We need a folding observation quadcopter for patrol teams. They carry it in a vehicle, set it up at the roadside, and use it to find and follow people and vehicles by day and night. One person has to get it from case to air without tools or loose parts, propellers left on. The case is 600 x 500 x 550 mm inside. Aim for 7 kg ready to fly. It should hover for at least 20 minutes with a fifth of the battery left, have full thrust of twice its weight for gusts, and hold control and video out to 5 km.

It must run on the packs the teams already own: 22.2 V, 20 Ah, 2 kg, 195 x 76 x 66 mm, though the length varies from 191 to 199. The cameras, daylight and thermal, must look from level to straight down and at least 140 degrees to each side, and stay 100 mm clear of flat ground. Expect drizzle, 35 C days in full sun, and landings at 0.5 m/s. We'll prove the landing gear with 700 N on top of the aircraft's own weight. Customers stick their own camouflage film on the cover, so keep that plain and smooth.

We'll build 100 a year. I want parts and labour under 7,500 euros each, cameras included, and no more than 20,000 euros of tooling for the whole aircraft. We're a small metalworking and assembly shop with two assemblers, and we don't mould or cut carbon here.

# The design

## What the case, the pack and the weather fix

My running sum of the pieces comes to about 8 kg, over the 7 kg aim, so I size everything at 8 kg (79 N). The load cases are:

- **Hover:** 19.7 N per rotor.
- **Full thrust:** twice the weight asks for 40 N per rotor; I design for 44 N.
- **Landing:** (700 + 79) / 4 = 195 N per leg.
- **Transport:** the folded aircraft may lie on its side, and no arm should swing.

## Rotors large enough for twenty minutes

Hover power falls as the disc grows. A 559 mm (22 inch) propeller needs 113 W of ideal power at 19.7 N. Four of them, taken as 53% efficient overall, plus 35 W of electronics, draw about 890 W, or 40 A. Four fifths of 20 Ah then lasts 24 minutes. An 18 inch propeller would draw about 49 A and last just under 20, so it loses.

At 44 N and 4,500 rpm each rotor needs about 1.1 N m (376 W ideal / 0.7 / 471 rad/s); hover needs 0.5. A direct-drive outrunner rated 0.8 N m, 1.3 peak, covers both, but full thrust is for short bursts only. Its current is about 32 A, against 60 A controllers.

## A metre of rotors in a 600 mm case

Opposite rotors stand 1,016 mm apart, and neighbours' blade tips clear each other by about 130 mm.

| Option | Result |
|---|---|
| Arms that unplug | Four loose pieces; the brief rules them out |
| Arms that fold sideways | Hinge to motor end is 352 mm, but the hinges are 294 and 236 mm apart, so the arms overlap and need two levels |
| Arms that fold straight down | They use the height that battery and camera need anyway |

I fold them down. The frame stands 380 mm up, and a hanging motor pod ends 34 mm above the ground. The blades pivot and lie back along the arms.

## A hinge that thrust pushes shut

Full thrust puts 44 N x 0.32 m = 14.1 N m on each hinge. A latch in that load path would wear and rattle. Instead the pin lies 18 mm below the arm's axis, and the top of the arm's flange butts against the hinge block about 33 mm above the pin. Thrust presses the faces together with 14.1 / 0.033 = 430 N. A sprung hook carries the arm's weight and opens with a finger.

Three conical washers clamp the joint with 1.8 kN. On two faces of about 3.5 mm mean radius, at a friction of 0.2, that holds 2.5 N m. A 0.6 kg arm on its side pulls about 1.7.

The arm is a 25 x 21 mm carbon tube. With 0.5 kg at its end and both clamps taken as rigid it bends at about 90 Hz; a 20 x 18 tube would bend near 48 Hz, on top of the 50 Hz hover speed.

## A box frame against twisting

One 3 mm plate is simple but limp. Two 1.5 mm plates with 40 mm between them weigh the same and are several hundred times stiffer in bending, provided something carries the shear. Four zigzag ribs, 6 mm thick, do that. The plates' windows lie off the diagonals that the arms load.

## Legs that double as the spring

Each leg leans 21.5 degrees. At the socket's mouth 195 N acts on a 130 mm lever, 25 N m, which puts about 130 MPa into the 18 x 16.2 mm carbon strut. A brace above each socket passes the moment to both plates. The tubes are the only spring.

## Battery above, camera below

The pack slides onto a tray 80 mm under the frame. A spring pawl holds one end, and a padded stop in slots suits packs of 191 to 199 mm. Two thumb screws under the tray set it, because hex screws would ask for a key at the roadside; a nylon patch keeps them from working loose. Two straps go over it.

The gimbal hangs from the tray on four gel mounts of 2 N/mm. Under 0.73 kg that gives 17 Hz, a third of hover speed. Catch posts limit its drop.

Its three axes use direct-drive motors of 0.15 N m. Reaching 90 deg/s in 0.1 s asks about 0.04 N m of the pan axis; 10 mm of imbalance on 0.4 kg would ask the same of roll or tilt. End stops protect the leads, and the controller keeps each axis 5 degrees inside them.

Within those limits tilt runs from 30 degrees up to 120 down. If it ended at 90, a nose pitched up would miss straight down by its whole angle. The flight controller holds the lean to 30 degrees; that leaves 79 N x tan 30 = 46 N against the wind, about what 24 m/s puts on an estimated 0.13 m² at a drag coefficient of 1. The camera's leads twist by up to 120 degrees at the tilt axis, less than the 161 they take at the pan axis.

## What the main pieces are made of

With 20,000 euros for tooling, injection moulds go only to the blades, which we need 400 times a year in each hand. An injection mould for the cover would take most of that sum, so it is vacuum-formed. Carbon comes in as tubes cut and drilled by the supplier; plates and tray are aluminium, because we cannot cut carbon sheet.

| Pieces | Material | Process | What it asks of the shape |
|---|---|---|---|
| Frame plates | 7075-T6 | laser, anodised | flat, plain holes |
| Tray, roll yoke | 5052-H32 | laser, bent | 3 mm inside radii |
| Ribs, tray posts | 6061-T6 | routed from plate | one profile |
| Hinge blocks, sockets, motor mounts, pan yoke | 6061-T6 | milled | few set-ups |
| Hinge pins, motor shafts | 420 stainless | turned, hardened, ground | plain steps |
| Hinge bushes | phosphor bronze | turned | flange and bore |
| Cover | ASA | vacuum-formed | 3 degree draft, no undercuts |
| Blades | PA6-GF30 on a brass bush | injection moulded | sections sheared so that they draw |
| Tees, collars, battery latch, camera shell | PA12 | powder printed | no tooling |

Bought: stators and magnets, speed controllers, 696 bearings, gimbal motors, cameras, computer, radio, satellite receiver. We turn the motor's base ourselves because it is also the lid of the controller's tub.

## Leads across the fold, and rain

Each arm carries two 14 AWG wires and a throttle pair in one sleeve. The liner in the hinge block has an 18 mm bore, so the XT60 plug (17.4 mm over its corners) passes and an arm is changed without soldering. A cable tie on a grommet takes the pull.

Speed controllers are potted, sit on finned covers, and their tubs have drains. A fan blows outside air under the cover; it leaves at the corner notches. The satellite receiver stands on a raised seat so that water runs off.

## Order of assembly and service

1. Build motors, pods and arms.
2. Screw hinge blocks, ribs, leg sockets, tray posts and power board to the lower plate.
3. Pass each arm's plug through, pin the arm, set its friction, plug it in.
4. Close with the upper plate and its electronics.
5. Build the gimbal on the tray, then hang the tray with four screws from below.
6. Fit legs, cover and propellers; slide in the battery.

The same four screws take tray and gimbal off again, once the battery is out and the gimbal's three leads are unplugged.

## Check against the brief

| Target | Verdict |
|---|---|
| Case 600 x 500 x 550 | Met with the blades laid along the arms: about 512 x 410 x 493; whether the rotors stay there is to be tested |
| No tools, no loose parts | Met: finger latches, pawl, thumb screws, straps, plug |
| 7 kg | Missed: about 8 kg; frame plates in bought-in carbon would be the first saving, but only about 0.2 of their 0.5 kg. Will the buyer take about 8 kg? |
| 20 min hover, a fifth left | 24 min calculated; to be tested |
| Thrust twice the weight | 4 x 44 / 79 = 2.2 calculated; to be tested |
| 5 km link | The video radio is rated for it, the control receiver's range is not stated; to be tested |
| Existing packs, 191 to 199 mm | Length met by the sliding stop, 4 mm each way from 195, which two thumb screws set for another length; whether the teams' packs give the 130 A of full thrust and take the aircraft's plug is to be asked of the buyer |
| Level to straight down, 140 degrees each side | Met up to 30 degrees of lean, where the flight controller's limit lies: level then needs 30 up and straight down 90 + 30 = 120 down, and tilt reaches both inside the controlled limits; 161 each side |
| 100 mm ground clearance | Met: about 127 at the worst roll angle, 119 with the gimbal down on its catch posts |
| 0.5 m/s landing, 700 N | Not shown: the strut's 130 MPa must be set against the supplier's bending strength, and the bonded joints and printed tees need a sum of their own; then to be tested |
| Drizzle, 35 C sun | To be tested, with film on the cover; first the heat under it must be worked out, from 27 W of electronics plus the sun against the fan's 3 l/s |
| Plain, smooth cover | Met: one formed skin; the film goes round eight screw heads on the skirt and the receiver on top |
| 7,500 euros; 20,000 tooling | Not costed; formed cover, printed fittings and bought tubes serve it, but quotes for parts, both blade moulds and the cover's forming tool, and the assemblers' hours, must be added up before release |

Weak spots that stay open:

- The airframe's first twisting mode is estimated at 66 Hz. The rotors pass it at (66/50)² = 1.7 times hover thrust, so it must be measured on the first aircraft. If it shakes there, thicker ribs or arm tubes must lift the mode above the 75 Hz of full thrust.
- Nothing locks a folded rotor. Its blades point up, and only the pull of the motor's magnets keeps it from turning over, so the case needs a pad against the blades, not drawn yet, unless a shaking trial shows that they stay.
- The camera head may reach about 65 C standing in the sun, and its metal lid can then burn a hand that grips it. The computer switches cameras and gimbal off once the rotors have stood still for three minutes, which ends the picture on a long wait. The sun goes on heating the lid, so a trial in the sun must still show it safe to grip.
- The legs show in the picture when the camera looks sideways. The buyer must say whether that serves; if not, the legs must swing up out of it in flight, since struts set farther apart would only show at other pan angles.

## Hot lid and weight

The lid can burn, so it holds up release until it has a plastic guard over its fins, which isn't in the model yet, and the trial in the sun has shown it safe to grip. The weight holds it up too, until the buyer has answered.

design.py (build123d, millimetres) builds the pieces and their assembly, and ends with product, the parts list, where each made piece names the folder of its shop programs. Its other words: bodies: what moves as one, the first standing still; joins: how the copies of a body hold; joints: a tree, each at 0 in the pose drawn; after: joints that move first; holds_by: the pair that keeps a setting, or hand, or load; stops: copies that meet at the end of a range; springs: their two ends; cables: drawn only; order: each copy with the way it comes from, and how far; show: about six seconds of the product at work; limbs: a latch, tab or flap that bends as part of its piece; carries: the load of its use; yearly: how many are made in a year; spec: the ratings, loads, sizes and flows of such a product; drives: what moves each axis; tools: tool points with their payload; balances: it walks, flies, swims or balances. Part 1 of 4:

FILE: design.py
"""Folding observation quadcopter, standing on its skids with arms and blades folded for transport."""
import math
from functools import cache
from itertools import accumulate

from build123d import *


LEAD = 0.5  # lead-in chamfer
SLIT = 1.5  # of every clamp
M3_CLEAR, M25_CLEAR, M3_WASHER = 3.4, 2.9, (3.2, 7, 0.5)

# Centre frame: two plates with the hinge blocks, ribs and spacers between them
LOW, PLATE, GAP = 380, 1.5, 40
FLOOR = LOW + PLATE
DECK = FLOOR + GAP + PLATE
LOWER_INSET, UPPER_INSET = 3, 5
LOWER_WINDOWS = [(0, 73, 28, 30), (90, 0, 30, 44)]  # x, y, length, width; in all four quarters, off the loaded diagonals, and none under the power board
UPPER_WINDOWS = [(68, 0, 24, 36)]
HATCH = [(30, 54), (62, 94)]  # corners of the upper plate's two openings for the leads
WINDOW_R = 8
SPACER_W, SPACER_BOSS, SPACER_BOSS_L, SPACER_FOOT, SPACER_FOOT_T, TENON_L, TENON_H, TENON_PLAY = 7, 7, 7, 14, 3, 4, 1.3, 0.2
SPACER_X, SPACER_Y = {1: 40, -1: 28}, 62  # back and front differ, so that the canopy and its compass are screwed on one way only
THREAD_DEPTH, PILOT_DEPTH = 8, 11  # blind M3 holes
RIB_X, RIB_Y, RIB_T, RIB_FOOT, RIB_BOSS, RIB_R, STAY_X = 134, 102.5, 6, 8, 6, 3, 6
END_RIB, SIDE_RIB = (47, 12, STAY_X), (36, 10, 0)  # pitch of the feet, width of the hollow behind a foot, spread of the middle foot

# Canopy: four concave sides, a low deck, and a dome that rises from a four-cornered crease
WAIST_X, WAIST_Y, SIDE_RX, SIDE_RY, CORNER_U, CORNER_R = 146, 119, 235, 400, 7, 18
WALL, DRAFT, SKIRT, SHOULDER, TRIM = 1.5, 3, 46, 12, 8
CREASE_X, CREASE_Y, CREASE_R, CREASE_CORNER, CREASE_ROUND, CREASE_Z = 102, 80, 700, 125, 12, 452
CROWN_R, CROWN_Z, SEAT_R, SEAT_TOP_R, SEAT_H, SKIRT_HOLE = 45, 474, 43, 36, 2, 4
NOTCH_L, NOTCH_W, NOTCH_Z, NOTCH_U, NOTCH_R, NOTCH_FLARE = 32, 26, 434, -14, 6.5, 55
PUCK_D, PUCK_H, PUCK_RIM, PUCK_TOP, PUCK_BOLTS, PUCK_HOLE = 70, 16, 9, 34, 24, 16
LAMP_Y, LAMP_L, LAMP_W = 24, 6, 5
SHIELD_D, SHIELD_T, SEAL_T, PUCK_BOSS_D, PUCK_BOSS_H, SOFT_WASHER_T, SOFT_SQUEEZED = 68, 0.5, 1.5, 6, 1, 1, 0.85
GASKET_T, GASKET_W, GASKET_SQUEEZE = 3, 3.5, 0.9

# Arm hinge. Origin on the pivot, X out along the raised arm, Z up. Fork
PIVOT_X, PIVOT_Y, PIVOT_H, KNUCKLE_R = 147, 118, 5, 6.5
PIVOT_Z = FLOOR + PIVOT_H
AXIS, BUTT, FOLD = 18, 5.5, 90  # the arm's axis above the pivot, the butting faces beyond it, the swing
BLOCK_W, BLOCK_BACK, BLOCK_TOP, NOSE_BACK, NOSE_TOP = 32, -40, GAP - PIVOT_H, -14, 40
BLOCK_WINDOW = (-25, 13, 24, 24, 4.5)  # x, z, length, height, radius
BLOCK_BOLTS = [(x, y) for x in (-20, -32) for y in (-11.5, 11.5)]
HEEL_ROOT, HEEL_PAD, HEEL_TIP, HEEL_TIP_T = -9, -18, -28, 4  # the hanging arm's stop
FORK_W, FORK_PLAY, FORK_TOP, FORK_FLOOR, FORK_R, CHEEK_Y, CHEEK_BACK = 18, 0.3, 6.5, -6.5, 2.25, 14, -8
WIRE_BORE, LINER_BORE, LINER_L, LINER_PLAY, LOOM_D = 21, 18, 45, 0.3, 8  # an XT60 plug, 17.4 over its corners, passes the liner
LINER_SCREW_X, LINER_SCREW_L, LINER_SEAT, LINER_SEAT_D = -2, 5, 9.9, 3.5
LINER_FLANGE, LINER_FLANGE_T, GUIDE_R, GUIDE_TURN = 24, 1.5, 59, 45  # the liner's curved tail
LOOM_GRIP, GROMMET_LIP, GROMMET_LIP_T, GROMMET_NECK, GROMMET_NECK_L, TIE_W, TIE_T, TIE_HEAD = 7.2, 20.6, 1.5, 10.5, 4, 2.5, 1, 3.5
CLIP_X, CLIP_Y, CLIP_TURN, CLIP_POST, CLIP_REACH, CLIP_BORE, CLIP_W, CLIP_T = 23, 79, 20, 25, 9.5, 7.8, 8, 1  # where each loom is held in the frame
PIN_D, PIN_STEP, PIN_PLAY, PIN_THREAD, PIN_JOURNAL, PIN_L, PIN_HEAD, PIN_FLATS, PIN_HEAD_T = 5, 8, 0.04, 4, 22, 32.5, 13, 10, 2
PIN_NECK = CHEEK_Y - FORK_W / 2 + FORK_PLAY  # the head stays clear of its cheek
CONE_BORE, CONE_D, CONE_T, CONE_H, CONES = 4.3, 9, 1, 1.18, 3  # conical spring washers, 1.3 high when free
BUSH_D, BUSH_L, BUSH_FLANGE, BUSH_FLANGE_T, BUSH_TIGHT, IDLE_FLANGE, IDLE_TIGHT = 7, 7, 10, 1, 0.02, 9, 0.04
RING_D, RING_T, SLEEVE_D, SLEEVE_FLATS, EAR_W, EAR_BLEND = 35, 6, 30, 29, 16, 5.5
SOCKET_END, SOCKET_FLOOR, SOCKET_WAY, SOCKET_PINCH, SOCKET_CROSS = 50, 10, LINER_BORE, (43, -0.5), 30
SOCKET_FACE, BUTT_Z = 7.5, 30.5  # the face stands back, and butts only above this height, beside the hook
SAW_D, SAW_INTO = 40, 2  # slits run out on the saw's radius
LATCH_X, LATCH_Z, LATCH_W, LATCH_TAIL, LATCH_TIP, LATCH_SLOT, LATCH_FLOOR = -8, 35.5, 10, -32, 25, 10.2, 31
FINGER_X, FINGER_ROOM, FINGER_T = 17, 11, 3  # the lip, above the raised sleeve
LATCH_TOP = AXIS + SLEEVE_D / 2 + FINGER_ROOM + FINGER_T
HOOK_PLAY, HOOK_DEPTH, DOWEL_D, DOWEL_L, TAG_X, TAG_THREAD, TAG_PILOT = 0.25, 2.2, 3, 30, 14, 5.5, 7.5
SPRING_X, SPRING_D, SPRING_WIRE, SPRING_SEAT, SPRING_L, SPRING_FREE, SPRING_POCKET = -21, 5, 0.6, 30, 7.5, 9.5, 5.5
HOOK_GAP, HOOK_ROOT = (BUTT - 1.5, BUTT + RING_T + HOOK_PLAY), AXIS + RING_D / 2 + 0.3
LATCH_BORE, DOWEL_SEAT = DOWEL_D + 0.05, DOWEL_D - 0.02
LATCH_LIFT = math.degrees(math.asin((LATCH_Z - LATCH_FLOOR) / (LATCH_X - LATCH_TAIL)))
TAG_T = 1
TAG_OUTLINE = [(9, -5), (9, 5), (21, 15), (47, 14), (58, -2), (53, -4), (42, 3), (26, 3), (19, -5)]

# Arm and motor mount. Origin where the rotor's axis crosses the arm's.
# With these tubes on the ribbed frame the airframe first twists at 66 Hz; the rotors hover at 50 Hz, and pass it only near full power
ARM, TUBE_D, TUBE_WALL, TUBE_PLAY = 320, 25, 2, 0.1
CROSS_D, CROSS_BORE, CROSS_HOLE, CROSS_L = 4, 3.2, 4.1, SLEEVE_FLATS - 0.1  # the cross bolts' sleeves
POD_D, POD_H, POD_WALL, POD_FLOOR, POD_EDGE, POD_BLEND = 64, 30, 2, 3.5, 4, 6
NECK_END, NECK_ROOT, NECK_FLOOR, NECK_WAY, NECK_PINCH, NECK_CROSS, EAR_TOP, EAR_HOLE = -66, -34, -33, 20, -60, -47, 22.5, 18.5
TUBE_L = ARM + NECK_FLOOR - SOCKET_FLOOR
MOTOR_BOLTS, PILLAR_D, PILOT_D, PILOT_H, HEAD_SEAT, HEAD_SUNK = 26, 7, 61, 1.5, 6, 2.5
ESC_L, ESC_W, ESC_H, BAY_L, BAY_W, BAY_R, BAY_PLAY = 36, 20, 11, 42, 24, 4.5, 0.4
SINK_W, SINK_T, SINK_BACK, SINK_TIP, SINK_BOLT, SINK_PAD, FIN_H = 30, 4.5, -52, 31, 25, 1, 2.5
SINK_GROOVES = [(-11.5, 4), (-6.5, 4), (0, 7), (6.5, 4), (11.5, 4)]  # y, width
DRAIN_D, POD_DRAIN_Z, SINK_DRAINS = 2.5, -10, [(20, 6.5), (20, -6.5)]
PHASE_SOCKETS, PHASE_SOCKET_D, PHASE_SOCKET_L = [(-14, 6), (-14, 0), (-14, -6)], 4.5, 4

# Outrunner
BASE_Z, BASE_TOP, BASE_RECESS = POD_H / 2, 19, 44
BOSS_D, BOSS_STEP, BOSS_TOP, LEAD_HOLE, LEAD_X = 22, 25, 34, 9, 18
PHASE_D, PHASE_SQUEEZE, PHASE_HOLES = 2.4, 0.35, [(1, 2.2), (-2, 0), (1, -2.2)]  # in the lead hole's seal
SHAFT_D, BEARING_D, BEARING_W, BEARING_WAY, BEARING_TIGHT, INNER_RING = 6, 15, 5, 13, 0.015, 8.9
BEARING_Z = (16.5, BOSS_TOP - BEARING_W)
BEARING_FREE, WAVE_BORE, WAVE_D, WAVE_H = 0.01, 12, 14.6, 0.7  # the upper outer ring floats on a wave washer
DISTANCE_D, DISTANCE_BORE, DISTANCE_L = 8.5, 6.1, BEARING_Z[1] - BEARING_Z[0] - BEARING_W
DISTANCE_COLLAR, DISTANCE_COLLAR_L = BEARING_WAY - 0.4, 3
RETAINER_T, RETAINER_SPIGOT, RETAINER_SPIGOT_L, RETAINER_BORE = 1.5, SHAFT_D - 0.1, 0.8, 3.2
STATOR_D, STATOR_Z, STATOR_H, SLOTS, POLES, AIR_GAP, COIL_RISE = 57, 23, 10, 24, 28, 0.3, 2.5
FLUX_ID, FLUX_Z, FLUX_TOP, FLUX_LIP, FLUX_TIGHT = 61.4, 21, 38.5, 60, 0.08
MAGNET_Z, MAGNET_H, GLUE = 22.5, 11, 0.05
BELL_Z, BELL_RIM, BELL_TOP, BELL_FLAT, BELL_HUB, BELL_HUB_Z, BELL_NOSE = 36, 39.5, 41, 46, 25, 35, 8.5
VENTS, VENT_IN, VENT_OUT, SPOKE, VENT_R = 6, 14, 27.5, 5, 2.5
SHAFT_HEAD, SHAFT_HEAD_T, SHAFT_ROOT, SHAFT_TIGHT, SHAFT_SHORT = 10, 2, 0.5, 0.03, RETAINER_SPIGOT_L + 0.2

# Propeller, 22 x 7.2 inch
PROP_D, PROP_PITCH, BLADE_X, ROOT_R, ROOT_T, NECK_L = 559, 183, 18, 12, 4.5, 16
CAMBER = 0.03  # of the chord; it brings the thrust at 4500 rpm to 45 N
HUB_T, HUB_DIAMOND, HUB_END_R, HUB_SIDE_R, HUB_BOLT, STOP_R, CAP_T = 7, (45, 17), 9, 12, 9, 5.5, 2
WASHER_BORE, WASHER_D, WASHER_T, HEAD_GAP, SHOULDER_L, SHOULDER_THREAD = 5.3, 18, 0.5, 0.1, 10, 5  # each root lies between two full-face washers
PINCH_BORE, PINCH_D, PINCH_H, PINCH_GROOVE, SHIM_T, SHIM_GAP = 11, 14.6, 3.4, (10, 15.2), 0.5, 0.3  # the wave spring under each root, its groove and its shim
ROOT_BUSH, ROOT_GROOVE, ROOT_GROOVE_W = 9, 8, 1.5
STOP_H = SHIM_GAP + SHIM_T + 2 * WASHER_T + ROOT_T
SHOULDER_SUNK = SHOULDER_L - HEAD_GAP - CAP_T - STOP_H
BLADE_L = PROP_D / 2 - BLADE_X
BLADE_OVER = math.degrees(math.acos((ROOT_R + STOP_R) / math.hypot(BLADE_X, HUB_BOLT)) - math.atan2(HUB_BOLT, BLADE_X))
# From the pivot, leading edge, trailing edge, thickness, land at the edges, share of the full pitch
BLADE_ROWS = [(NECK_L, ROOT_R, -ROOT_R, ROOT_T, ROOT_T, 0), (32, 13, -14.5, 4.4, 2.6, 0.3), (54, 17.5, -21.5, 4.2, 1.2, 0.85), (82, 21, -26.5, 3.8, 0.9, 1),
              (118, 20.5, -26, 3.2, 0.8, 1), (156, 18, -23, 2.7, 0.8, 1), (194, 15, -18.5, 2.2, 0.8, 1), (226, 11.5, -14, 1.8, 0.8, 1),
              (248, 7.5, -9.5, 1.5, 0.8, 1), (BLADE_L, 2, -4, 1.1, 0.8, 1)]

# Landing gear
SKID_X, SKID_L, SKID_D, SKID_WALL, TEE_Y = 245, 316, 16, 1, 40
TEE_D, TEE_L, TEE_NECK, TEE_FLOOR, TEE_TOP, TEE_PIN_Z = 22, 22, 21, 10, 34, 22
SKID_Z = TEE_D / 2
SPLAY, YAW, PRINT_PLAY = 21.5, 5.5, 0.3  # a strut's lean from upright, its heading off the cross direction, and the room for epoxy
STRUT_D, STRUT_WALL, UPPER_L, LOWER_L, JOINT = 18, 0.9, 199, 220, 190
COLLAR_D, COLLAR_L, SLEEVE_ROUND = 22, 16, 1.2
LEG_PIN_D, LEG_PIN_L, COLLAR_PIN_Z = 3, 20, -4
LEG = (LOW - SKID_Z) / math.cos(math.radians(SPLAY))
FAN = math.degrees(math.asin(math.sin(math.radians(SPLAY)) * math.sin(math.radians(YAW))))
FOOT_W, FOOT_L, FOOT_NECK, FOOT_ROUND, FOOT_FLANGE, FOOT_WINGS, FOOT_EAR, FOOT_PINCH = 23, 42, 24, 22, 6, (-24, 25), -18, (-13.5, -35)  # leg socket
FOOT_BOLTS = [(x, y) for x in (-19.5, 20.5) for y in (-7, 7)]
FOOT_FLOOR = LEG - JOINT - UPPER_L
FOOT_CROSS, FOOT_CROSS_D = -14.5, 3.2  # the bolt through socket and strut
BRACE_W, BRACE_BASE, BRACE_T, BRACE_TOP, BRACE_PITCH = 22, 2.5, 6, 26, 9  # between the plates, over each leg
BRACE_WINDOW, BRACE_WINDOW_R = [(-19, 6), (19, 6), (0, 28)], 3.5
BRACE_BOLTS = [(k * BRACE_PITCH, 0) for k in (-1, 0, 1)]
PLUG_T, PLUG_L = 2, 10

# Tray and battery
POST_X, POST_Y, POST_L, POST_T, STAY_H, STAY_FOOT = 70, 48, 80, 6, 5, 8
STAY_REACH = math.hypot(POST_X - STAY_X, RIB_Y - POST_Y)
TRAY_Z, TRAY_T, TRAY_L, TRAY_W, TRAY_WING, TRAY_WIDE = LOW - POST_L, 2, 322, 80, 154, 114
LIP_L, LIP_TIP, LIP_ANGLE, LIP_R, LIP_CORNER = 10, 62, 45, 3, 10
TRAY_WINDOWS = [(0, 0, 40, 48), (46, 0, 34, 48), (80, 0, 18, 48)]
PACK_L, PACK_W, PACK_H, PAD_T = 195, 76, 66, 1
STRAP_X, STRAP_W, STRAP_T, STRAP_SLOT = 48, 20, 1.5, 3
STOP_L, STOP_W, STOP_T, STOP_BOLT, STOP_TRAVEL, BUFFER_T, BUFFER_SQUEEZED = 10, 44, 10, 15, 4, 5, 3.5  # the stop is set for packs of 191 to 199
STOP_X = (PACK_L + STOP_L) / 2 + BUFFER_SQUEEZED
STOP_BOLTS = [(STOP_X, STOP_BOLT), (STOP_X, -STOP_BOLT)]
PAWL_L, PAWL_W, PAWL_T, PAWL_H, PAWL_RAMP, PAWL_TOP, PAWL_NOSE, PAWL_LEAN, PAWL_PLAY, PAWL_STUD = 58, 20, 2.5, 8, 22, 3, 5, 10, 1, (-52, 6)

# Electronics
PCB_L, PCB_W, PCB_T, PCB_R, PCB_BOLT, PCB_HOLE, PCB_POST = 130, 92, 1.6, 5, (59, 38), 3.2, 10
PCB_TOP = FLOOR + PCB_POST + PCB_T
OUTLET_X, OUTLET_Y, OUTLET_PITCH, XT60, PLUG_TIGHT = 35, 38, 7.2, (15.5, 8), 0.04
FEED_X, FEED_Y, FEED_HOLE, PIN_HOLE = 56, 9, 4.5, 2.7  # where the main leads enter the board
TAPS = {"control A": (-8, 38), "control B": (8, 38), "radio": (-14, -39), "fan": (0, -39), "computer": (14, -39), "gimbal": (-58, -22)}
INLET_X, INLET, INLET_BOLT = 120, (13, 28), 19
PILOT_BOX, COMPUTER_BOX, RADIO_BOX, RECEIVER_BOX, DRIVER_BOX = (45, 84, 14), (54, 86, 22), (50, 72, 16), (22, 44, 9), (40, 24, 8)
UNIT_X, UNIT_BOLT, UNIT_THREAD, RECEIVER_X, DAMPING_T = 58, (19.5, 30), 6, 110, 3
COOLER_X, COOLER_W, COOLER_H, COOLER_BOLT, COOLER_WAY, COOLER_HOLE = -110, 40, 10, 16, 36, 4.5  # a 40 mm fan, holes on 32
ANTENNA_X, ANTENNA_Y, ANTENNA_D, ANTENNA_L = 74, 93, 10, 85

# Gimbal
DAMPER_X, DAMPER_Y, DAMPER_D, DAMPER_H, CARRIER, CARRIER_T = 30, 47, 10, 20, (74, 126), 2.5
CARRIER_Z = TRAY_Z - TRAY_T - DAMPER_H - CARRIER_T
CATCH_Y, CATCH_D, CATCH_HOLE, CATCH_HEAD, CATCH_HEAD_T = 52, 6, 16, 21, 1.5
CATCH_GAP, CATCH_PAD, CATCH_SLEEVE, CATCH_SLEEVE_L = 7.5, 3, 8, 14
CATCH_L = DAMPER_H + CARRIER_T + CATCH_GAP + CATCH_PAD
DRIVER_Y, DRIVER_BOLT, PAN_LEAD = -31, 13, 14
GM_D, GM_H, GM_BASE, GM_BORE, GM_BOLTS = 42, 20, 8, 10, 12.5
YOKE_T, YOKE_R, YOKE_HOLE, ROLL_DROP, ROLL_BACK, ROLL_WAY, IDLE_END, LEAD_SLOT = 2.5, 3, 12, 74, 56, 38, 18, 6
GIMBAL_Z = CARRIER_Z - GM_H - ROLL_DROP
PAN_BACK = ROLL_BACK + YOKE_T + GM_H
BOX_W, BOX_H, BOX_WALL, BOX_R, BOX_ROOM, BOX_END, DRIVER_WAY = 29, 14, 1.5, 4.5, 16.5, 23, 5.2  # the pan yoke's hollow arm
BOX_LEAD, BOX_LEAD_D, BOX_LEAD_BORE = (8, 28), 6, 4.4  # where the roll motor's lead leaves it (x, z)
COVER_THREAD, COVER_PILOT, COVER_BOSS, COVER_BLEND, BOX_KNEE = 6, 8, 5.5, 8.5, 7
LUG_W, LUG_T, PAN_LUG, ROLL_LUG, TILT_LUG, STOP_HEAD = 6, 5, 24.5, 33, 23, 5.5  # end stops, and how far each lies from its axis
TILT_ENDS = (-35, 125)  # level and straight down, each with 30 degrees of lean and 5 to the stop
HEAD_D, HEAD_WALL, HEAD_LEFT, HEAD_RIGHT, HEAD_FACE, HEAD_FACE_T, HEAD_LEDGE = 84, 2, -36, 18, -29, 3, 2
LID_T, LID_BOLTS, LID_RIB, LID_SPIGOT, LID_SPIGOT_L, LID_GASKET, LID_GAP, LID_HOLE, CORE_PAD = 2, 37, 8, 4.6, 2.5, 1.5, 1, 8, 8
LID_ANGLES = (-128, -75, 0, 75, 128)  # of the lid's screws, between the cores' corners
LID_FINS, LID_FIN_IN, LID_FIN_OUT, LID_FIN_T, LID_FIN_H = 20, 23, 38, 1.5, 12
LID_X, HEAD_RIM = HEAD_RIGHT - LID_T, HEAD_RIGHT - LID_T - LID_GAP
CAMERA_LEADS = [(0, 0.9, 2), (0, -1.6, 1.5)]  # y, z, diameter in the lid's seal
BREATHER, BREATHER_HOLE, BREATHER_D, BREATHER_T = (21, -21), 3, 10, 0.3
ROLL_LEFT, ROLL_RIGHT, IDLE_BORE = HEAD_LEFT - 2, HEAD_RIGHT + GM_H, 5.1
LENS_X, PANE_T, CORE_X = -9, 1.5, 10
# Lens height, pane, left side, front, back, half height, screws (y, z)
DAY = (10, 26, -27, -19, 27, 16, [(-15, 22), (22, 18)])
HEAT = (-18, 16, -21, -16, 16, 11, [(-12, -25), (12, -25)])

# Where the slitting saw's centre stops (x, z)
SOCKET_SAW = (SOCKET_END - 16, AXIS - TUBE_D / 2 + SAW_INTO - SAW_D / 2)
NECK_SAW = (NECK_END + 14, TUBE_D / 2 - SAW_INTO + SAW_D / 2)
FOOT_SAW = (-STRUT_D / 2 + SAW_INTO - SAW_D / 2, -FOOT_L + 18)

QUARTERS = [(1, 1), (-1, 1), (-1, -1), (1, -1)]
RAISED = [0, 0, 0, 6]
TURNED = [14, 2, 0, 7]
NIPPED = [(2, -2), (2, -2), (2, -2), (0, 0)]  # how far each blade is off square to its hub

BOTTOM = (Align.CENTER, Align.CENTER, Align.MIN)
TOP = (Align.CENTER, Align.CENTER, Align.MAX)


def sin(degrees):
    return math.sin(math.radians(degrees))


def cos(degrees):
    return math.cos(math.radians(degrees))


def tan(degrees):
    return math.tan(math.radians(degrees))


def four(x, y):
    """A point in every quarter, without doubles."""
    return list(dict.fromkeys((sx * x, sy * y) for sx, sy in QUARTERS))


def ring(radius, count, start=0):
    return [(radius * cos(start + 360 * k / count), radius * sin(start + 360 * k / count)) for k in range(count)]


def facing(origin, normal):
    return Location(Plane(origin, z_dir=normal))


def section(points):
    """A half section (radius, z), to be revolved about Z."""
    with BuildSketch(Plane.XZ) as half:
        Polygon(*points, align=None)
    return half.sketch


def bore(d, depth, lead=0.0):
    """A flat-bottomed bore down from z = 0, with its lead-in."""
    mouth = [(d / 2 + lead, 0), (d / 2, -lead)] if lead else [(d / 2, 0)]
    with BuildPart() as hole:
        revolve(section([(0, 0), *mouth, (d / 2, -depth), (0, -depth)]), Axis.Z)
    return hole.part


def blind_thread(d=3, thread=THREAD_DEPTH, pilot=PILOT_DEPTH):
    """A tapped hole down from z = 0, with the drill's point under it."""
    core = {2.5: 2.05, 3: 2.5}[d] / 2
    with BuildPart() as hole:
        revolve(section([(0, 0), (d / 2, 0), (d / 2, -thread), (core, -thread), (core, -pilot), (0, -pilot - core / tan(59))]), Axis.Z)
    return hole.part


# ---------------------------------------------------------------- canopy and frame

def corner_reach(u):
    """How far along its diagonal a corner lies that is cut square at u from the pivot."""
    return (PIVOT_X + PIVOT_Y) * cos(45) + u


def waisted(waist_x, waist_y, side_rx, side_ry, reach, radius):
    """Four concave sides between four cut corners."""
    with BuildSketch() as plan:
        Rectangle(2 * reach, 2 * reach, rotation=45)
        with Locations(*four(waist_x + side_rx, 0)):
            Circle(side_rx, mode=Mode.SUBTRACT)
        with Locations(*four(0, waist_y + side_ry)):
            Circle(side_ry, mode=Mode.SUBTRACT)
    with BuildSketch() as middle:
        add(plan.faces().sort_by_distance((0, 0, 0))[0])
        fillet([v for v in middle.vertices() if abs(v.X) > 1 and abs(v.Y) > 1], radius)
    return middle.sketch


def body_plan(inset, u, radius):
    return waisted(WAIST_X - inset, WAIST_Y - inset, SIDE_RX + inset, SIDE_RY + inset, corner_reach(u), radius)


def stations(plan):
    """Matching points round a waisted outline: up one quarter from +X to +Y, then mirrored."""
    with BuildSketch() as quarter:
        add(plan)
        Rectangle(999, 999, align=Align.MIN, mode=Mode.INTERSECT)
    edges = sorted((e for e in quarter.edges() if min((e @ 0.5).X, (e @ 0.5).Y) > 1), key=lambda e: math.atan2((e @ 0.5).Y, (e @ 0.5).X))
    shares = [(0, 0.3, 0.56, 0.76, 0.9), (0, 0.5), (0, 0.3, 0.7), (0, 0.5), (0, 0.1, 0.24, 0.44, 0.7, 1)]
    backward = lambda e: (e @ 0).cross(e @ 1).Z < 0
    points = [e @ (1 - f if backward(e) else f) for e, some in zip(edges, shares) for f in some]
    half = [(p.X, p.Y) for p in points] + [(-p.X, p.Y) for p in points[-2:0:-1]]
    return half + [(-x, -y) for x, y in half]


@cache
def canopy_body(wall):
    """The solid under the canopy's outside (wall 0) or inside."""
    def rim(inset):
        return stations(body_plan(inset, CORNER_U - inset, CORNER_R - wall))

    def level(points, z):
        return Face(Wire([Edge.make_spline([Vector(x, y, z) for x, y in points], periodic=True, parameters=knots)]))

    def blend(a, b, share):
        return [(p[0] + (q[0] - p[0]) * share, p[1] + (q[1] - p[1]) * share) for p, q in zip(a, b)]

    hem = stations(body_plan(0, CORNER_U, CORNER_R))
    knots = [0, *accumulate(math.dist(a, b) for a, b in zip(hem, hem[1:] + hem[:1]))]
    lean, below = SKIRT * tan(DRAFT), TRIM * bool(wall)
    shoulder = [(rim(lean + SHOULDER - (SHOULDER - wall) * cos(a)), LOW + SKIRT + (SHOULDER - wall) * sin(a)) for a in (0, 22, 44, 66)]
    crease, crease_z = stations(waisted(CREASE_X, CREASE_Y, CREASE_R, CREASE_R, CREASE_CORNER, CREASE_ROUND)), CREASE_Z - 1.08 * wall
    edge, edge_z = shoulder[-1]
    deck = [(blend(edge, crease, f), edge_z + (crease_z - edge_z) * (f + 0.15 * f * (1 - f))) for f in (0, 0.33, 0.67, 1)]
    crown = [(CROWN_R * math.cos(a), CROWN_R * math.sin(a)) for a in (math.atan2(y / CREASE_Y, x / CREASE_X) for x, y in crease)]
    dome = [(blend(crease, crown, f), crease_z + (CROWN_Z - wall - crease_z) * (f + 0.35 * f * (1 - f))) for f in (0, 0.33, 0.67, 1)]
    with BuildPart() as body:
        loft([level(rim(wall - below * tan(DRAFT)), LOW - below), level(*shoulder[0])], ruled=True)
        for rows in (shoulder, deck, dome):
            loft([level(*row) for row in rows])
        # The puck's seat stands proud, so that rain runs off it
        inward = wall * math.tan(math.atan2(SEAT_H, SEAT_R - SEAT_TOP_R) / 2)
        with Locations((0, 0, CROWN_Z - wall)):
            Cone(SEAT_R - inward, SEAT_TOP_R - inward, SEAT_H, align=BOTTOM)
    return body.part


def skirt_spots():
    """Where the eight canopy screws meet the skirt: the point on its outside, and the level way outward."""
    inset, spots = (PLATE + GAP / 2) * tan(DRAFT), []
    for sx, sy in QUARTERS:
        for centre, radius, across in ((Vector(sx * (WAIST_X + SIDE_RX), 0), SIDE_RX + inset, Vector(0, sy * SPACER_Y)), (Vector(0, sy * (WAIST_Y + SIDE_RY)), SIDE_RY + inset, Vector(sx * SPACER_X[sy], 0))):
            point = centre + across - centre.normalized() * math.sqrt(radius ** 2 - across.length ** 2)
            spots.append((point + Vector(0, 0, FLOOR + GAP / 2), (centre - point).normalized()))
    return spots


def skirt_normal(way):
    return way * cos(DRAFT) + Vector(0, 0, sin(DRAFT))


SPACERS = [Location(Plane(p - way * (WALL + SPACER_BOSS) - Vector(0, 0, GAP / 2), x_dir=way, z_dir=(0, 0, 1))) for p, way in skirt_spots()]
CORNERS = [Location((sx * PIVOT_X, sy * PIVOT_Y, PIVOT_Z), 45 + 90 * k) for k, (sx, sy) in enumerate(QUARTERS)]
STRUT_WAYS = [Vector(-sx * sin(SPLAY) * cos(YAW), sy * sin(SPLAY) * sin(YAW), cos(SPLAY)) for sx, sy in QUARTERS]
TEE_SPOTS = [Vector(sx * SKID_X, sy * TEE_Y, SKID_Z) for sx, sy in QUARTERS]
FEET = [Location(Plane(p + way * LEG, x_dir=(-way.X, -way.Y, 0), z_dir=(0, 0, 1))) for p, way in zip(TEE_SPOTS, STRUT_WAYS)]
END_RIBS = [Pos(0, y, FLOOR) for y in (RIB_Y, -RIB_Y)]
SIDE_RIBS = [Location(Plane((x, 0, FLOOR + GAP), x_dir=(0, 1, 0), z_dir=(0, 0, -1))) for x in (RIB_X, -RIB_X)]  # they hang by their ends, over the spacers' feet


def rib_feet(pitch, hollow, spread):
    """Where a rib is screwed (x, y): its feet on z = 0, and those at the other plate."""
    return four(spread + 2 * pitch, 0) + [(0, 0)] * (not spread), four(spread + pitch, 0)


def plan_points(places, points):
    return [((p * Pos(x, y)).position.X, (p * Pos(x, y)).position.Y) for p in places for x, y in points]


def windows(rows):
    with BuildSketch() as cuts:
        for x, y, length, width in rows:
            with Locations(*four(x, y)):
                RectangleRounded(length, width, WINDOW_R)
    return cuts.sketch


END_FEET, SIDE_FEET = rib_feet(*END_RIB), rib_feet(*SIDE_RIB)
LOWER_RIB_BOLTS = plan_points(END_RIBS, END_FEET[0]) + plan_points(SIDE_RIBS, SIDE_FEET[1])
UPPER_RIB_BOLTS = plan_points(END_RIBS, END_FEET[1]) + plan_points(SIDE_RIBS, SIDE_FEET[0])


def hatches():
    with BuildSketch() as cuts:
        Polygon(*HATCH, *[(-x, y) for x, y in HATCH[::-1]], align=None)
        fillet(cuts.vertices(), WINDOW_R)
        mirror(about=Plane.XZ)
    return cuts.sketch


def corner_notch():
    """A notch from above, about its hinge's pivot. It flares, so that it crosses the skirt squarely and passes the hinge's nut."""
    with BuildSketch() as notch:
        Polygon(*[(NOTCH_U + out, side * (NOTCH_W / 2 + out * tan(NOTCH_FLARE))) for out, side in ((0, 1), (0, -1), (NOTCH_L, -1), (NOTCH_L, 1))], align=None)
        fillet(notch.vertices(), NOTCH_R)
    return notch.sketch


def make_canopy():
    """Vacuum-formed cover; the notches at its corners pass the hinges and let the warm air out."""
    with BuildPart() as canopy:
        add(canopy_body(0))
        add(canopy_body(WALL), mode=Mode.SUBTRACT)
        with Locations(*[facing(p, skirt_normal(way)) for p, way in skirt_spots()]):
            Hole(SKIRT_HOLE / 2, 2 * WALL)
        with Locations((0, 0, CROWN_Z + SEAT_H)):
            Hole(PUCK_HOLE / 2, 2 * WALL)
            with PolarLocations(PUCK_BOLTS, 3):
                Hole(M3_CLEAR / 2, 2 * WALL)
        with BuildSketch(*[Plane(c * Pos(0, 0, NOTCH_Z - PIVOT_Z)) for c in CORNERS]):
            add(corner_notch())
        extrude(amount=LOW - TRIM - NOTCH_Z, mode=Mode.SUBTRACT)
    return canopy.part


def puck_plan(hole):
    with BuildSketch() as plan:
        Circle(SHIELD_D / 2)
        Circle(PUCK_HOLE / 2, mode=Mode.SUBTRACT)
        with PolarLocations(PUCK_BOLTS, 3):
            Circle(hole / 2, mode=Mode.SUBTRACT)
    return plan.sketch


def make_shield():
    """Ground plane under the satellite antenna."""
    with BuildPart() as shield:
        extrude(puck_plan(M3_CLEAR), amount=SHIELD_T)
    return shield.part


def make_puck_seal():
    """Closed-cell EPDM sponge round the puck's cable hole and screws; the puck's bosses set its squeeze."""
    with BuildPart() as seal:
        extrude(puck_plan(PUCK_BOSS_D + 0.5), amount=SEAL_T)
    return seal.part


def make_lower_plate():
    with BuildPart() as plate:
        with BuildSketch():
            add(body_plan(LOWER_INSET, NOSE_BACK - LEAD, 4))
            add(windows(LOWER_WINDOWS), mode=Mode.SUBTRACT)
            with Locations(*plan_points(CORNERS, BLOCK_BOLTS), *plan_points(SPACERS, [(0, 0)]), *plan_points(FEET, FOOT_BOLTS),
                           *LOWER_RIB_BOLTS, *four(POST_X, POST_Y), *four(STAY_X, RIB_Y), *four(CLIP_X, CLIP_Y), *four(*PCB_BOLT), (INLET_X, INLET_BOLT), (INLET_X, -INLET_BOLT)):
                Circle(M3_CLEAR / 2, mode=Mode.SUBTRACT)
            # Slots for the spacers' tenons
            with Locations(*[Location((s.position.X, s.position.Y), s.orientation.Z) * Pos(SPACER_W / 2 - SPACER_FOOT, 0) for s in SPACERS]):
                Rectangle(SPACER_W + 3 * TENON_PLAY, SPACER_W + TENON_PLAY, mode=Mode.SUBTRACT)
            with Locations(*four(ANTENNA_X, ANTENNA_Y)):
                Circle(3.3, mode=Mode.SUBTRACT)
            with Locations((INLET_X, 0)):
                RectangleRounded(INLET[0] + 0.6, INLET[1] + 0.6, 2, mode=Mode.SUBTRACT)
        extrude(amount=PLATE)
    return plate.part


def make_upper_plate():
    with BuildPart() as plate:
        with BuildSketch():
            add(body_plan(UPPER_INSET, NOSE_BACK - LEAD, 4))
            add(windows(UPPER_WINDOWS), mode=Mode.SUBTRACT)
            add(hatches(), mode=Mode.SUBTRACT)
            with Locations(*four(ANTENNA_X, ANTENNA_Y)):
                Circle(BOX_LEAD_D / 2, mode=Mode.SUBTRACT)
            with Locations((COOLER_X, 0)):
                Circle(COOLER_WAY / 2, mode=Mode.SUBTRACT)
                with Locations(*four(COOLER_BOLT, COOLER_BOLT)):
                    Circle(COOLER_HOLE / 2, mode=Mode.SUBTRACT)
            # Room for the latches' tails
            with Locations(*[Location((sx * PIVOT_X, sy * PIVOT_Y), 45 + 90 * k) * Pos(NOSE_BACK, 0) for k, (sx, sy) in enumerate(QUARTERS)]):
                RectangleRounded(2 * (NOSE_BACK - LATCH_TAIL + 2), LATCH_W + 2, 2, mode=Mode.SUBTRACT)
            with Locations(*plan_points(CORNERS, BLOCK_BOLTS), *plan_points(SPACERS, [(0, 0)]), *plan_points(FEET, BRACE_BOLTS),
                           *UPPER_RIB_BOLTS, *plan_points([Pos(UNIT_X, 0), Pos(-UNIT_X, 0)], four(*UNIT_BOLT))):
                Circle(M3_CLEAR / 2, mode=Mode.SUBTRACT)
        extrude(amount=PLATE)
    return plate.part


def rib_side(pitch, hollow, spread):
    """Four diagonals between five feet; one half is drawn, from the middle foot outward."""
    foot, back, first, last = RIB_FOOT / 2, hollow / 2, spread + pitch, spread + 2 * pitch
    hollows = [(first - back, GAP - RIB_BOSS), (first + back, GAP - RIB_BOSS), (last - back, RIB_BOSS), (spread + back, RIB_BOSS)]
    with BuildSketch() as side:
        Polygon((0, 0), (spread + foot, 0), *hollows[:2], (last - foot, 0), (last + foot, 0), (last + foot, RIB_BOSS), hollows[2],
                (first + foot, GAP), (first - foot, GAP), hollows[3], (0, RIB_BOSS), align=None)
        fillet([side.vertices().sort_by_distance((*point, 0))[0] for point in hollows], RIB_R)
        mirror(about=Plane.YZ)
    return side.sketch


def rib(pitch, hollow, spread):
    """Shear web along one side of the frame: the four ribs close the plates into a box that the arms cannot twist."""
    with BuildPart() as web:
        with BuildSketch(Plane.XZ):
            add(rib_side(pitch, hollow, spread))
        extrude(amount=RIB_T / 2, both=True)
        with Locations(*[point for feet in rib_feet(pitch, hollow, spread) for point in feet]):
            Hole(1.5)
        # The screws of the tray's stays pass through a spread foot
        if spread:
            with Locations(*four(spread, 0)):
                Hole(M3_CLEAR / 2)
    return web.part


def make_end_rib():
    return rib(*END_RIB)


def make_side_rib():
    return rib(*SIDE_RIB)


def gasket(waist, side_r, half_length):
    """A foam strip along one concave side; the canopy squeezes its outer edge, and cannot drum. Its X points outward."""
    inset = (DECK - LOW) * tan(DRAFT) + WALL - GASKET_SQUEEZE
    with BuildPart() as strip:
        with BuildSketch():
            with Locations((waist + side_r, 0)):
                Circle(side_r + inset + GASKET_W)
                Circle(side_r + inset, mode=Mode.SUBTRACT)
            Rectangle(2 * waist + 60, 2 * half_length, mode=Mode.INTERSECT)
        extrude(amount=GASKET_T)
    return strip.part


SKIRT_SPOT = (SPACER_BOSS + WALL, 0, GAP / 2)


def spacer_side():
    """Post, boss toward the skirt, and the foot with its tenon."""
    half, low, high, lean = SPACER_W / 2, (GAP - SPACER_BOSS_L) / 2, (GAP + SPACER_BOSS_L) / 2, SPACER_BOSS_L / 2 * tan(DRAFT)
    rise, tenon, gusset = SPACER_BOSS - half, TENON_L - SPACER_FOOT, SPACER_FOOT - TENON_L - half
    hollows = [(half, low - rise), (half, high + rise), (-half, SPACER_FOOT_T + gusset), (tenon, SPACER_FOOT_T), (tenon + TENON_H, 0)]
    with BuildSketch() as side:
        Polygon((half, 0), hollows[0], (SPACER_BOSS + lean, low), (SPACER_BOSS - lean, high), hollows[1], (half, GAP), (-half, GAP), *hollows[2:4],
                (-SPACER_FOOT, SPACER_FOOT_T), (-SPACER_FOOT, -TENON_H), (tenon, -TENON_H), hollows[4], align=None)
        fillet([side.vertices().sort_by_distance((*point, 0))[0] for point in hollows], 2.25)
    return side.sketch


def make_spacer():
    """Post between the plates; its boss carries the canopy's skirt, and its tenon in the lower plate keeps the boss pointing there."""
    with BuildPart() as spacer:
        with BuildSketch(Plane.XZ):
            add(spacer_side())
        extrude(amount=SPACER_W / 2, both=True)
        with Locations(Pos(0, 0, GAP), Rot(180, 0, 0)):
            add(blind_thread(), mode=Mode.SUBTRACT)
        with Locations(facing(SKIRT_SPOT, skirt_normal(Vector(1, 0, 0)))):
            Hole(1.5, SPACER_BOSS + SPACER_W)
    return spacer.part


# ---------------------------------------------------------------- hinge

def block_side():
    """Body, nose, knuckle, and the heel that hangs past the lower plate's corner."""
    x, z, length, height, radius = BLOCK_WINDOW
    with BuildSketch() as side:
        Polygon((BLOCK_BACK, -PIVOT_H), (NOSE_BACK, -PIVOT_H), (NOSE_BACK, HEEL_ROOT), (-BUTT - HEEL_TIP_T, HEEL_TIP), (-BUTT, HEEL_TIP), (-BUTT, 0), (BUTT, 0),
                (BUTT, NOSE_TOP), (NOSE_BACK, NOSE_TOP), (NOSE_BACK, BLOCK_TOP), (BLOCK_BACK, BLOCK_TOP), align=None)
        Circle(KNUCKLE_R)
        fillet([v for v in side.vertices() if abs(abs(v.X) - BUTT) < 1e-6 and abs(v.Y) < KNUCKLE_R], KNUCKLE_R)
        with Locations((x, z)):
            RectangleRounded(length, height, radius, mode=Mode.SUBTRACT)
    return side.sketch


def cheek_step():
    """Knuckle and heel are narrower than the body; the shoulder over the knuckle keeps the pin's head from turning."""
    top, front, back, foot = PIN_FLATS / 2 + 0.1, 2 * KNUCKLE_R, NOSE_BACK - KNUCKLE_R, HEEL_TIP - KNUCKLE_R
    with BuildSketch() as step:
        Polygon((CHEEK_BACK, top), (CHEEK_BACK, -PIVOT_H), (back, -PIVOT_H), (back, foot), (front, foot), (front, top), align=None)
        fillet(step.vertices().sort_by_distance((CHEEK_BACK, top, 0))[0], 3.25)
    return step.sketch


def fork_mouth():
    """The fork seen from the front; its play lies on the side of the pin's head."""
    with BuildSketch() as mouth:
        with Locations((FORK_PLAY / 2, (FORK_TOP + HEEL_PAD) / 2)):
            RectangleRounded(FORK_W + FORK_PLAY, FORK_TOP - HEEL_PAD, FORK_R)
    return mouth.sketch


def make_hinge_block():
    """Fork between the plates: the raised arm butts against the top of its face, the hanging one against its heel."""
    with BuildPart() as block:
        with BuildSketch(Plane.XZ):
            add(block_side())
        extrude(amount=BLOCK_W / 2, both=True)
        for side in (1, -1):
            with BuildSketch(Plane.XZ.offset(side * CHEEK_Y)):
                add(cheek_step())
            extrude(amount=side * BLOCK_W, mode=Mode.SUBTRACT)
        with BuildSketch(Plane.YZ.offset(FORK_FLOOR)):
            add(fork_mouth())
        extrude(amount=BLOCK_W, mode=Mode.SUBTRACT)
        with Locations((0, 0, LATCH_FLOOR)):
            Box(100, LATCH_SLOT, 20, align=BOTTOM, mode=Mode.SUBTRACT)
        with Locations((SPRING_X, 0, LATCH_FLOOR)):
            Hole(SPRING_POCKET / 2, LATCH_FLOOR - SPRING_SEAT)
        with Locations(facing((BUTT, 0, AXIS), (1, 0, 0))):
            add(bore(WIRE_BORE, BUTT - BLOCK_BACK, LEAD), mode=Mode.SUBTRACT)
        with Locations(facing((0, CHEEK_Y, 0), (0, 1, 0))):
            add(bore(PIN_STEP, CHEEK_Y, 0.3), mode=Mode.SUBTRACT)
            add(bore(PIN_D, 2 * CHEEK_Y), mode=Mode.SUBTRACT)
        with Locations(facing((LATCH_X, BLOCK_W / 2, LATCH_Z), (0, 1, 0))):
            add(bore(DOWEL_SEAT, BLOCK_W, 0.3), mode=Mode.SUBTRACT)
        with Locations(*BLOCK_BOLTS):
            Hole(1.5)
        with Locations(facing((LINER_SCREW_X, BLOCK_W / 2, AXIS), (0, 1, 0))):
            add(bore(3, BLOCK_W / 2), mode=Mode.SUBTRACT)
    return block.part


def eared(d, reach):
    """A sleeve's section with the rib for its clamp ears, which points to +Y."""
    with BuildSketch() as end:
        Circle(d / 2)
        Rectangle(EAR_W, reach, align=(Align.CENTER, Align.MIN))
        fillet([v for v in end.vertices() if 1 < v.Y < reach - 1], EAR_BLEND)
    return end.sketch


def socket_section(d, flats):
    """The arm socket seen along the arm; its rib is fold stop and clamp in one."""
    with BuildSketch() as end:
        with Locations((0, AXIS)):
            add(eared(d, AXIS + BUTT), rotation=180)
        Rectangle(flats, 99, mode=Mode.INTERSECT)
    return end.sketch


def lug_side():
    with BuildSketch() as lug:
        Circle(BUTT)
        Rectangle(SOCKET_FACE, 2 * BUTT, align=(Align.MIN, Align.CENTER))
    return lug.sketch


def make_arm_socket():
    """Split sleeve on the arm's root, with the hinge's lug and the ring that the latch hooks."""
    with BuildPart() as socket:
        with BuildSketch(Plane.YZ.offset(BUTT)):
            add(socket_section(SLEEVE_D, SLEEVE_FLATS))
        extrude(amount=SOCKET_END - BUTT)
        with BuildSketch(Plane.YZ.offset(BUTT)):
            add(socket_section(RING_D, 2 * RING_D))
        extrude(amount=RING_T)
        with Locations((SOCKET_FACE, 0, BUTT_Z)):
            Box(RING_T, 2 * RING_D, 2 * RING_D, align=(Align.MAX, Align.CENTER, Align.MAX), mode=Mode.SUBTRACT)
        with BuildSketch(Plane.XZ):
            add(lug_side())
        extrude(amount=EAR_W / 2, both=True)
        with Locations(facing((SOCKET_END, 0, AXIS), (1, 0, 0))):
            add(bore(TUBE_D + TUBE_PLAY, SOCKET_END - SOCKET_FLOOR, LEAD), mode=Mode.SUBTRACT)
        with Locations(facing((SOCKET_FACE, 0, AXIS), (-1, 0, 0))):
            add(bore(SOCKET_WAY, RING_T, LEAD), mode=Mode.SUBTRACT)
        with Locations(facing((0, EAR_W / 2, 0), (0, 1, 0)), facing((0, -EAR_W / 2, 0), (0, -1, 0))):
            add(bore(BUSH_D, EAR_W / 2, 0.3), mode=Mode.SUBTRACT)
        with BuildSketch(Plane.XZ):
            SlotCenterPoint((SOCKET_END, SOCKET_SAW[1]), SOCKET_SAW, SAW_D)
        extrude(amount=SLIT / 2, both=True, mode=Mode.SUBTRACT)
        with Locations(facing((SOCKET_CROSS, 0, AXIS), (0, 1, 0))):
            Hole(CROSS_HOLE / 2)
        with Locations(facing((SOCKET_PINCH[0], EAR_W / 2, SOCKET_PINCH[1]), (0, 1, 0))):
            add(bore(3, EAR_W), mode=Mode.SUBTRACT)
            add(bore(M3_CLEAR, EAR_W / 2), mode=Mode.SUBTRACT)
    return socket.part


def latch_side():
    """The latch from the side: tail, pivot boss, foot, hook with its ramp, and the lip for a finger."""
    (foot, hook), under, tip = HOOK_GAP, HOOK_ROOT, AXIS + RING_D / 2 - HOOK_DEPTH
    with BuildSketch() as side:
        Polygon((LATCH_TAIL, LATCH_Z), (LATCH_X - 7, LATCH_Z), (LATCH_X - 3, LATCH_FLOOR + 1), (LATCH_X + 4, LATCH_FLOOR + 1), (0, LATCH_FLOOR), (foot, LATCH_FLOOR),
                (foot, under), (hook, under), (hook, tip), (hook + 1.5, tip), (FINGER_X, under), (FINGER_X, LATCH_TOP - FINGER_T), (LATCH_TIP, LATCH_TOP - FINGER_T),
                (LATCH_TIP, LATCH_TOP), (foot + LATCH_TOP - NOSE_TOP, LATCH_TOP), (foot, NOSE_TOP), (LATCH_TAIL, NOSE_TOP), align=None)
        fillet([side.vertices().sort_by_distance(point)[0] for point in ((FINGER_X, LATCH_TOP - FINGER_T, 0), (foot, NOSE_TOP, 0))], 2.25)
        fillet(side.vertices().group_by(Axis.X)[-1], 1)
    return side.sketch


def make_latch():
    """Hook over the socket's ring. The ring pulls 1 mm off the pivot's line, on a 20 mm lever: friction alone keeps it shut."""
    with BuildPart() as latch:
        with BuildSketch(Plane.XZ):
            add(latch_side())
            with Locations((LATCH_X, LATCH_Z)):
                Circle(LATCH_BORE / 2, mode=Mode.SUBTRACT)
        extrude(amount=LATCH_W / 2, both=True)
        with Locations((SPRING_X, 0, LATCH_Z)):
            Hole(SPRING_POCKET / 2, SPRING_SEAT + SPRING_L - LATCH_Z)
        with Locations((TAG_X, 0, LATCH_TOP)):
            add(blind_thread(2.5, TAG_THREAD, TAG_PILOT), mode=Mode.SUBTRACT)
    return latch.part


def make_latch_spring():
    with BuildPart() as spring:
        Cylinder(SPRING_D / 2, SPRING_L, align=BOTTOM)
        Hole(SPRING_D / 2 - SPRING_WIRE)
    return spring.part


def pin_profile(stock=0.0):
    """From the thread's tip to the underside of the head; z = 0 is the step that bears on a bush."""
    thread, journal, step = PIN_THREAD / 2, (PIN_D - PIN_PLAY) / 2, (PIN_STEP - PIN_PLAY) / 2
    return [(thread - LEAD, -PIN_L), (thread, LEAD - PIN_L), (thread, -PIN_JOURNAL), (journal + stock, LEAD + stock - PIN_JOURNAL), (journal + stock, 0),
            (step - 0.2, 0), (step + stock, 0.2 + stock), (step + stock, PIN_NECK), (PIN_HEAD / 2, PIN_NECK)]


def make_hinge_pin():
    """Slides in from one side. Its lock nut and spring washers draw the step onto one bush, and the other bush onto the far cheek:
    1.8 kN on two faces of 3.5 mm radius hold 2.5 N m, more than the 1.7 N m of a folded arm that lies on its side."""
    top = PIN_NECK + PIN_HEAD_T
    with BuildPart() as pin:
        revolve(section([(0, -PIN_L), *pin_profile(), (PIN_HEAD / 2, top), (0, top)]), Axis.Z)
        Box(2 * PIN_HEAD, PIN_FLATS, 3 * PIN_L, mode=Mode.INTERSECT)
    return pin.part


def bush_profile(tight, flange):
    """From the pressed end to the underside of the flange."""
    r = (BUSH_D + tight) / 2
    return [(r - 0.3, -BUSH_L), (r, 0.3 - BUSH_L), (r, 0), (flange / 2, 0)]


def make_bush():
    """Runs free on the pin; its flange is the hinge's friction face, and its chamfer leads the lug into the fork."""
    r, rim = PIN_D / 2, BUSH_FLANGE / 2
    with BuildPart() as bush:
        revolve(section([(r, -BUSH_L), *bush_profile(BUSH_TIGHT, BUSH_FLANGE), (rim, BUSH_FLANGE_T - LEAD), (rim - LEAD, BUSH_FLANGE_T), (r + 0.2, BUSH_FLANGE_T), (r, BUSH_FLANGE_T - 0.2)]), Axis.Z)
    return bush.part

def make_idle_bush():
    """The camera's left pivot runs free in it; its flange is shut in between yoke and camera."""
    with BuildPart() as bush:
        revolve(section([(IDLE_BORE / 2, -BUSH_L), *bush_profile(IDLE_TIGHT, IDLE_FLANGE), (IDLE_FLANGE / 2, BUSH_FLANGE_T), (IDLE_BORE / 2, BUSH_FLANGE_T)]), Axis.Z)
    return bush.part


def make_liner():
    """Lines the block's wire way. Its tail is half a pipe that bends toward +Y, and steers the sliding loom past the leg brace.
    The set screw has a seat on either side, so that one liner, turned over, serves both hands. Origin on the block's back face."""
    r, way = (WIRE_BORE - LINER_PLAY) / 2, LINER_BORE / 2
    with BuildPart() as liner:
        with BuildSketch():
            Polygon((-LINER_FLANGE_T, way), (LINER_L - 1.5, way), (LINER_L, way + LEAD), (LINER_L, r - 0.3), (LINER_L - LEAD, r), (0, r),
                    (0, LINER_FLANGE / 2), (-LINER_FLANGE_T, LINER_FLANGE / 2), align=None)
        revolve(axis=Axis.X)
        with BuildSketch(Plane.YZ.offset(-LINER_FLANGE_T)):
            Circle(r)
            Circle(way, mode=Mode.SUBTRACT)
            Rectangle(r, 2 * r, align=(Align.MAX, Align.CENTER), mode=Mode.INTERSECT)
        revolve(axis=Axis((-LINER_FLANGE_T, GUIDE_R, 0), (0, 0, -1)), revolution_arc=GUIDE_TURN)
        with Locations(*[facing((LINER_SCREW_X - BLOCK_BACK, side * r, 0), (0, side, 0)) for side in (1, -1)]):
            add(bore(LINER_SEAT_D, r - LINER_SEAT), mode=Mode.SUBTRACT)
    return liner.part


def make_tag():
    """Webbing pull tag on one latch."""
    with BuildPart() as tag:
        with BuildSketch() as plan:
            Polygon(*TAG_OUTLINE[::-1], align=None)
            fillet(plan.vertices(), 2)
            with Locations((TAG_X, 0)):
                Circle(M25_CLEAR / 2, mode=Mode.SUBTRACT)
        extrude(amount=TAG_T)
    return tag.part


# ---------------------------------------------------------------- arm and motor

def tube(d, wall, length):
    with BuildPart() as piece:
        with BuildSketch():
            Circle(d / 2)
            Circle(d / 2 - wall, mode=Mode.SUBTRACT)
        extrude(amount=length)
    return piece.part


TUBE_HOLES = (SOCKET_CROSS - SOCKET_FLOOR, ARM + NECK_CROSS - SOCKET_FLOOR)


def carbon_tube(d, wall, length, hole, heights):
    """Roll-wrapped tube, bought cut to length and drilled across."""
    with BuildPart() as piece:
        add(tube(d, wall, length))
        with Locations(*[facing((0, 0, z), (0, 1, 0)) for z in heights]):
            Hole(hole / 2, d)
    return piece.part


def make_arm_tube():
    return carbon_tube(TUBE_D, TUBE_WALL, TUBE_L, CROSS_HOLE, TUBE_HOLES)


def make_cross_sleeve():
    """Pins the tube in its socket, and takes the cross bolt's pull off the tube's wall."""
    return tube(CROSS_D, (CROSS_D - CROSS_BORE) / 2, CROSS_L)


def pod_plan():
    with BuildSketch() as plan:
        Circle(POD_D / 2)
        Rectangle(-NECK_END, SLEEVE_FLATS, align=(Align.MAX, Align.CENTER))
        fillet([v for v in plan.vertices() if NECK_END + 1 < v.X < 0], POD_BLEND)
    return plan.sketch


def pod_room():
    with BuildSketch() as room:
        Circle(POD_D / 2 - POD_WALL)
        with PolarLocations(MOTOR_BOLTS + 3, 4, 45):
            SlotCenterToCenter(6, PILLAR_D, mode=Mode.SUBTRACT)
        # Rounded for the cutter beside the four screw pillars
        offset(amount=-4.5)
        offset(amount=4.5)
    return room.sketch


def bay_plan(play):
    with BuildSketch() as bay:
        RectangleRounded(BAY_L - play, BAY_W - play, BAY_R)
    return bay.sketch


def neck_section():
    """The neck seen along the arm: round above, with the clamp's ears on top."""
    with BuildSketch() as neck:
        add(eared(SLEEVE_D, EAR_TOP))
        Rectangle(POD_D, POD_H, align=(Align.CENTER, Align.MAX))
    return neck.sketch


def make_motor_mount():
    """Tub for the speed controller, closed by the motor's base, with a split clamp for the arm."""
    with BuildPart() as mount:
        with BuildSketch(Plane.XY.offset(-POD_H / 2)):
            add(pod_plan())
        extrude(amount=POD_H)
        fillet([e for e in mount.edges().group_by(Axis.Z)[0] if e.center().X > NECK_END + 1], POD_EDGE)
        with Locations((NECK_END, 0, 0)):
            Box(NECK_ROOT - NECK_END, SLEEVE_FLATS, EAR_TOP, align=(Align.MIN, Align.CENTER, Align.MIN))
        with BuildSketch(Plane.YZ.offset(NECK_END)):
            Rectangle(POD_D, 2 * EAR_TOP)
            add(neck_section(), mode=Mode.SUBTRACT)
        extrude(amount=NECK_ROOT - NECK_END, mode=Mode.SUBTRACT)
        with BuildSketch(Plane.XY.offset(BASE_Z)):
            add(pod_room())
        extrude(amount=POD_FLOOR - POD_H, mode=Mode.SUBTRACT)
        with Locations((0, 0, BASE_Z)):
            add(bore(PILOT_D, PILOT_H, 0.3), mode=Mode.SUBTRACT)
        extrude(bay_plan(0), amount=-POD_H, mode=Mode.SUBTRACT)
        with Locations(facing((NECK_END, 0, 0), (-1, 0, 0))):
            add(bore(TUBE_D + TUBE_PLAY, NECK_FLOOR - NECK_END, LEAD), mode=Mode.SUBTRACT)
            add(bore(NECK_WAY, -NECK_END - MOTOR_BOLTS), mode=Mode.SUBTRACT)
        with BuildSketch(Plane.XZ):
            SlotCenterPoint((NECK_END, NECK_SAW[1]), NECK_SAW, SAW_D)
        extrude(amount=SLIT / 2, both=True, mode=Mode.SUBTRACT)
        with Locations(facing((NECK_CROSS, 0, 0), (0, 1, 0))):
            Hole(CROSS_HOLE / 2)
        with Locations(facing((NECK_PINCH, EAR_W / 2, EAR_HOLE), (0, 1, 0))):
            add(bore(3, EAR_W), mode=Mode.SUBTRACT)
            add(bore(M3_CLEAR, EAR_W / 2), mode=Mode.SUBTRACT)
        with Locations(*[facing((x, y, -POD_H / 2), (0, 0, -1)) for x, y in ring(MOTOR_BOLTS, 4, 45)]):
            CounterBoreHole(M3_CLEAR / 2, HEAD_SEAT / 2, HEAD_SUNK)
        with Locations(*[(x, 0, -POD_H / 2) for x in (SINK_BOLT, -SINK_BOLT)]):
            Hole(1.5, POD_FLOOR + 1)
        # The drain lies lowest whether the arm is raised or hangs
        with Locations(facing((POD_D / 2, 0, POD_DRAIN_Z), (1, 0, 0))):
            Hole(DRAIN_D / 2, 2 * POD_WALL)
    return mount.part


def sink_plan():
    with BuildSketch() as plan:
        with Locations(((SINK_BACK + SINK_TIP) / 2, 0)):
            Rectangle(SINK_TIP - SINK_BACK, SINK_W)
        fillet(plan.vertices().group_by(Axis.X)[-1], 9)
        fillet(plan.vertices().group_by(Axis.X)[0], 3)
    return plan.sketch


def make_heat_sink():
    """Finned cover under the mount; its pad stands in the mount's window and carries the speed controller."""
    with BuildPart() as sink:
        extrude(sink_plan(), amount=-SINK_T)
        extrude(bay_plan(BAY_PLAY), amount=SINK_PAD)
        for y, width in SINK_GROOVES:
            with Locations((0, y, -SINK_T)):
                Box(200, width, FIN_H, align=BOTTOM, mode=Mode.SUBTRACT)
        with Locations(*four(SINK_BOLT, 0)):
            Hole(M3_CLEAR / 2)
        with Locations(*SINK_DRAINS):
            Hole(DRAIN_D / 2)
    return sink.part


def base_profiles():
    """The motor base's half section in four runs: pilot, outside, upper seat, lower seat."""
    seat, way, pilot, boss = (BEARING_D - BEARING_TIGHT) / 2, BEARING_WAY / 2, PILOT_D / 2 - 0.03, (BOSS_D - GLUE) / 2
    free, low, high, under = (BEARING_D + BEARING_FREE) / 2, BEARING_Z[0], BEARING_Z[1] - WAVE_H, BASE_Z - PILOT_H + 0.2
    return ([(pilot - 0.3, under), (pilot, under + 0.3), (pilot, BASE_Z), (POD_D / 2, BASE_Z)],
            [(POD_D / 2, BASE_TOP - 1), (POD_D / 2 - 1, BASE_TOP), (BOSS_STEP / 2, BASE_TOP), (BOSS_STEP / 2, STATOR_Z), (boss, STATOR_Z), (boss, BOSS_TOP - LEAD), (boss - LEAD, BOSS_TOP)],
            [(free + 0.3, BOSS_TOP), (free, BOSS_TOP - 0.3), (free, high), (way, high)],
            [(way, low + BEARING_W), (seat, low + BEARING_W), (seat, low + 0.3), (seat + 0.3, low), (BASE_RECESS / 2, low), (BASE_RECESS / 2, under)])
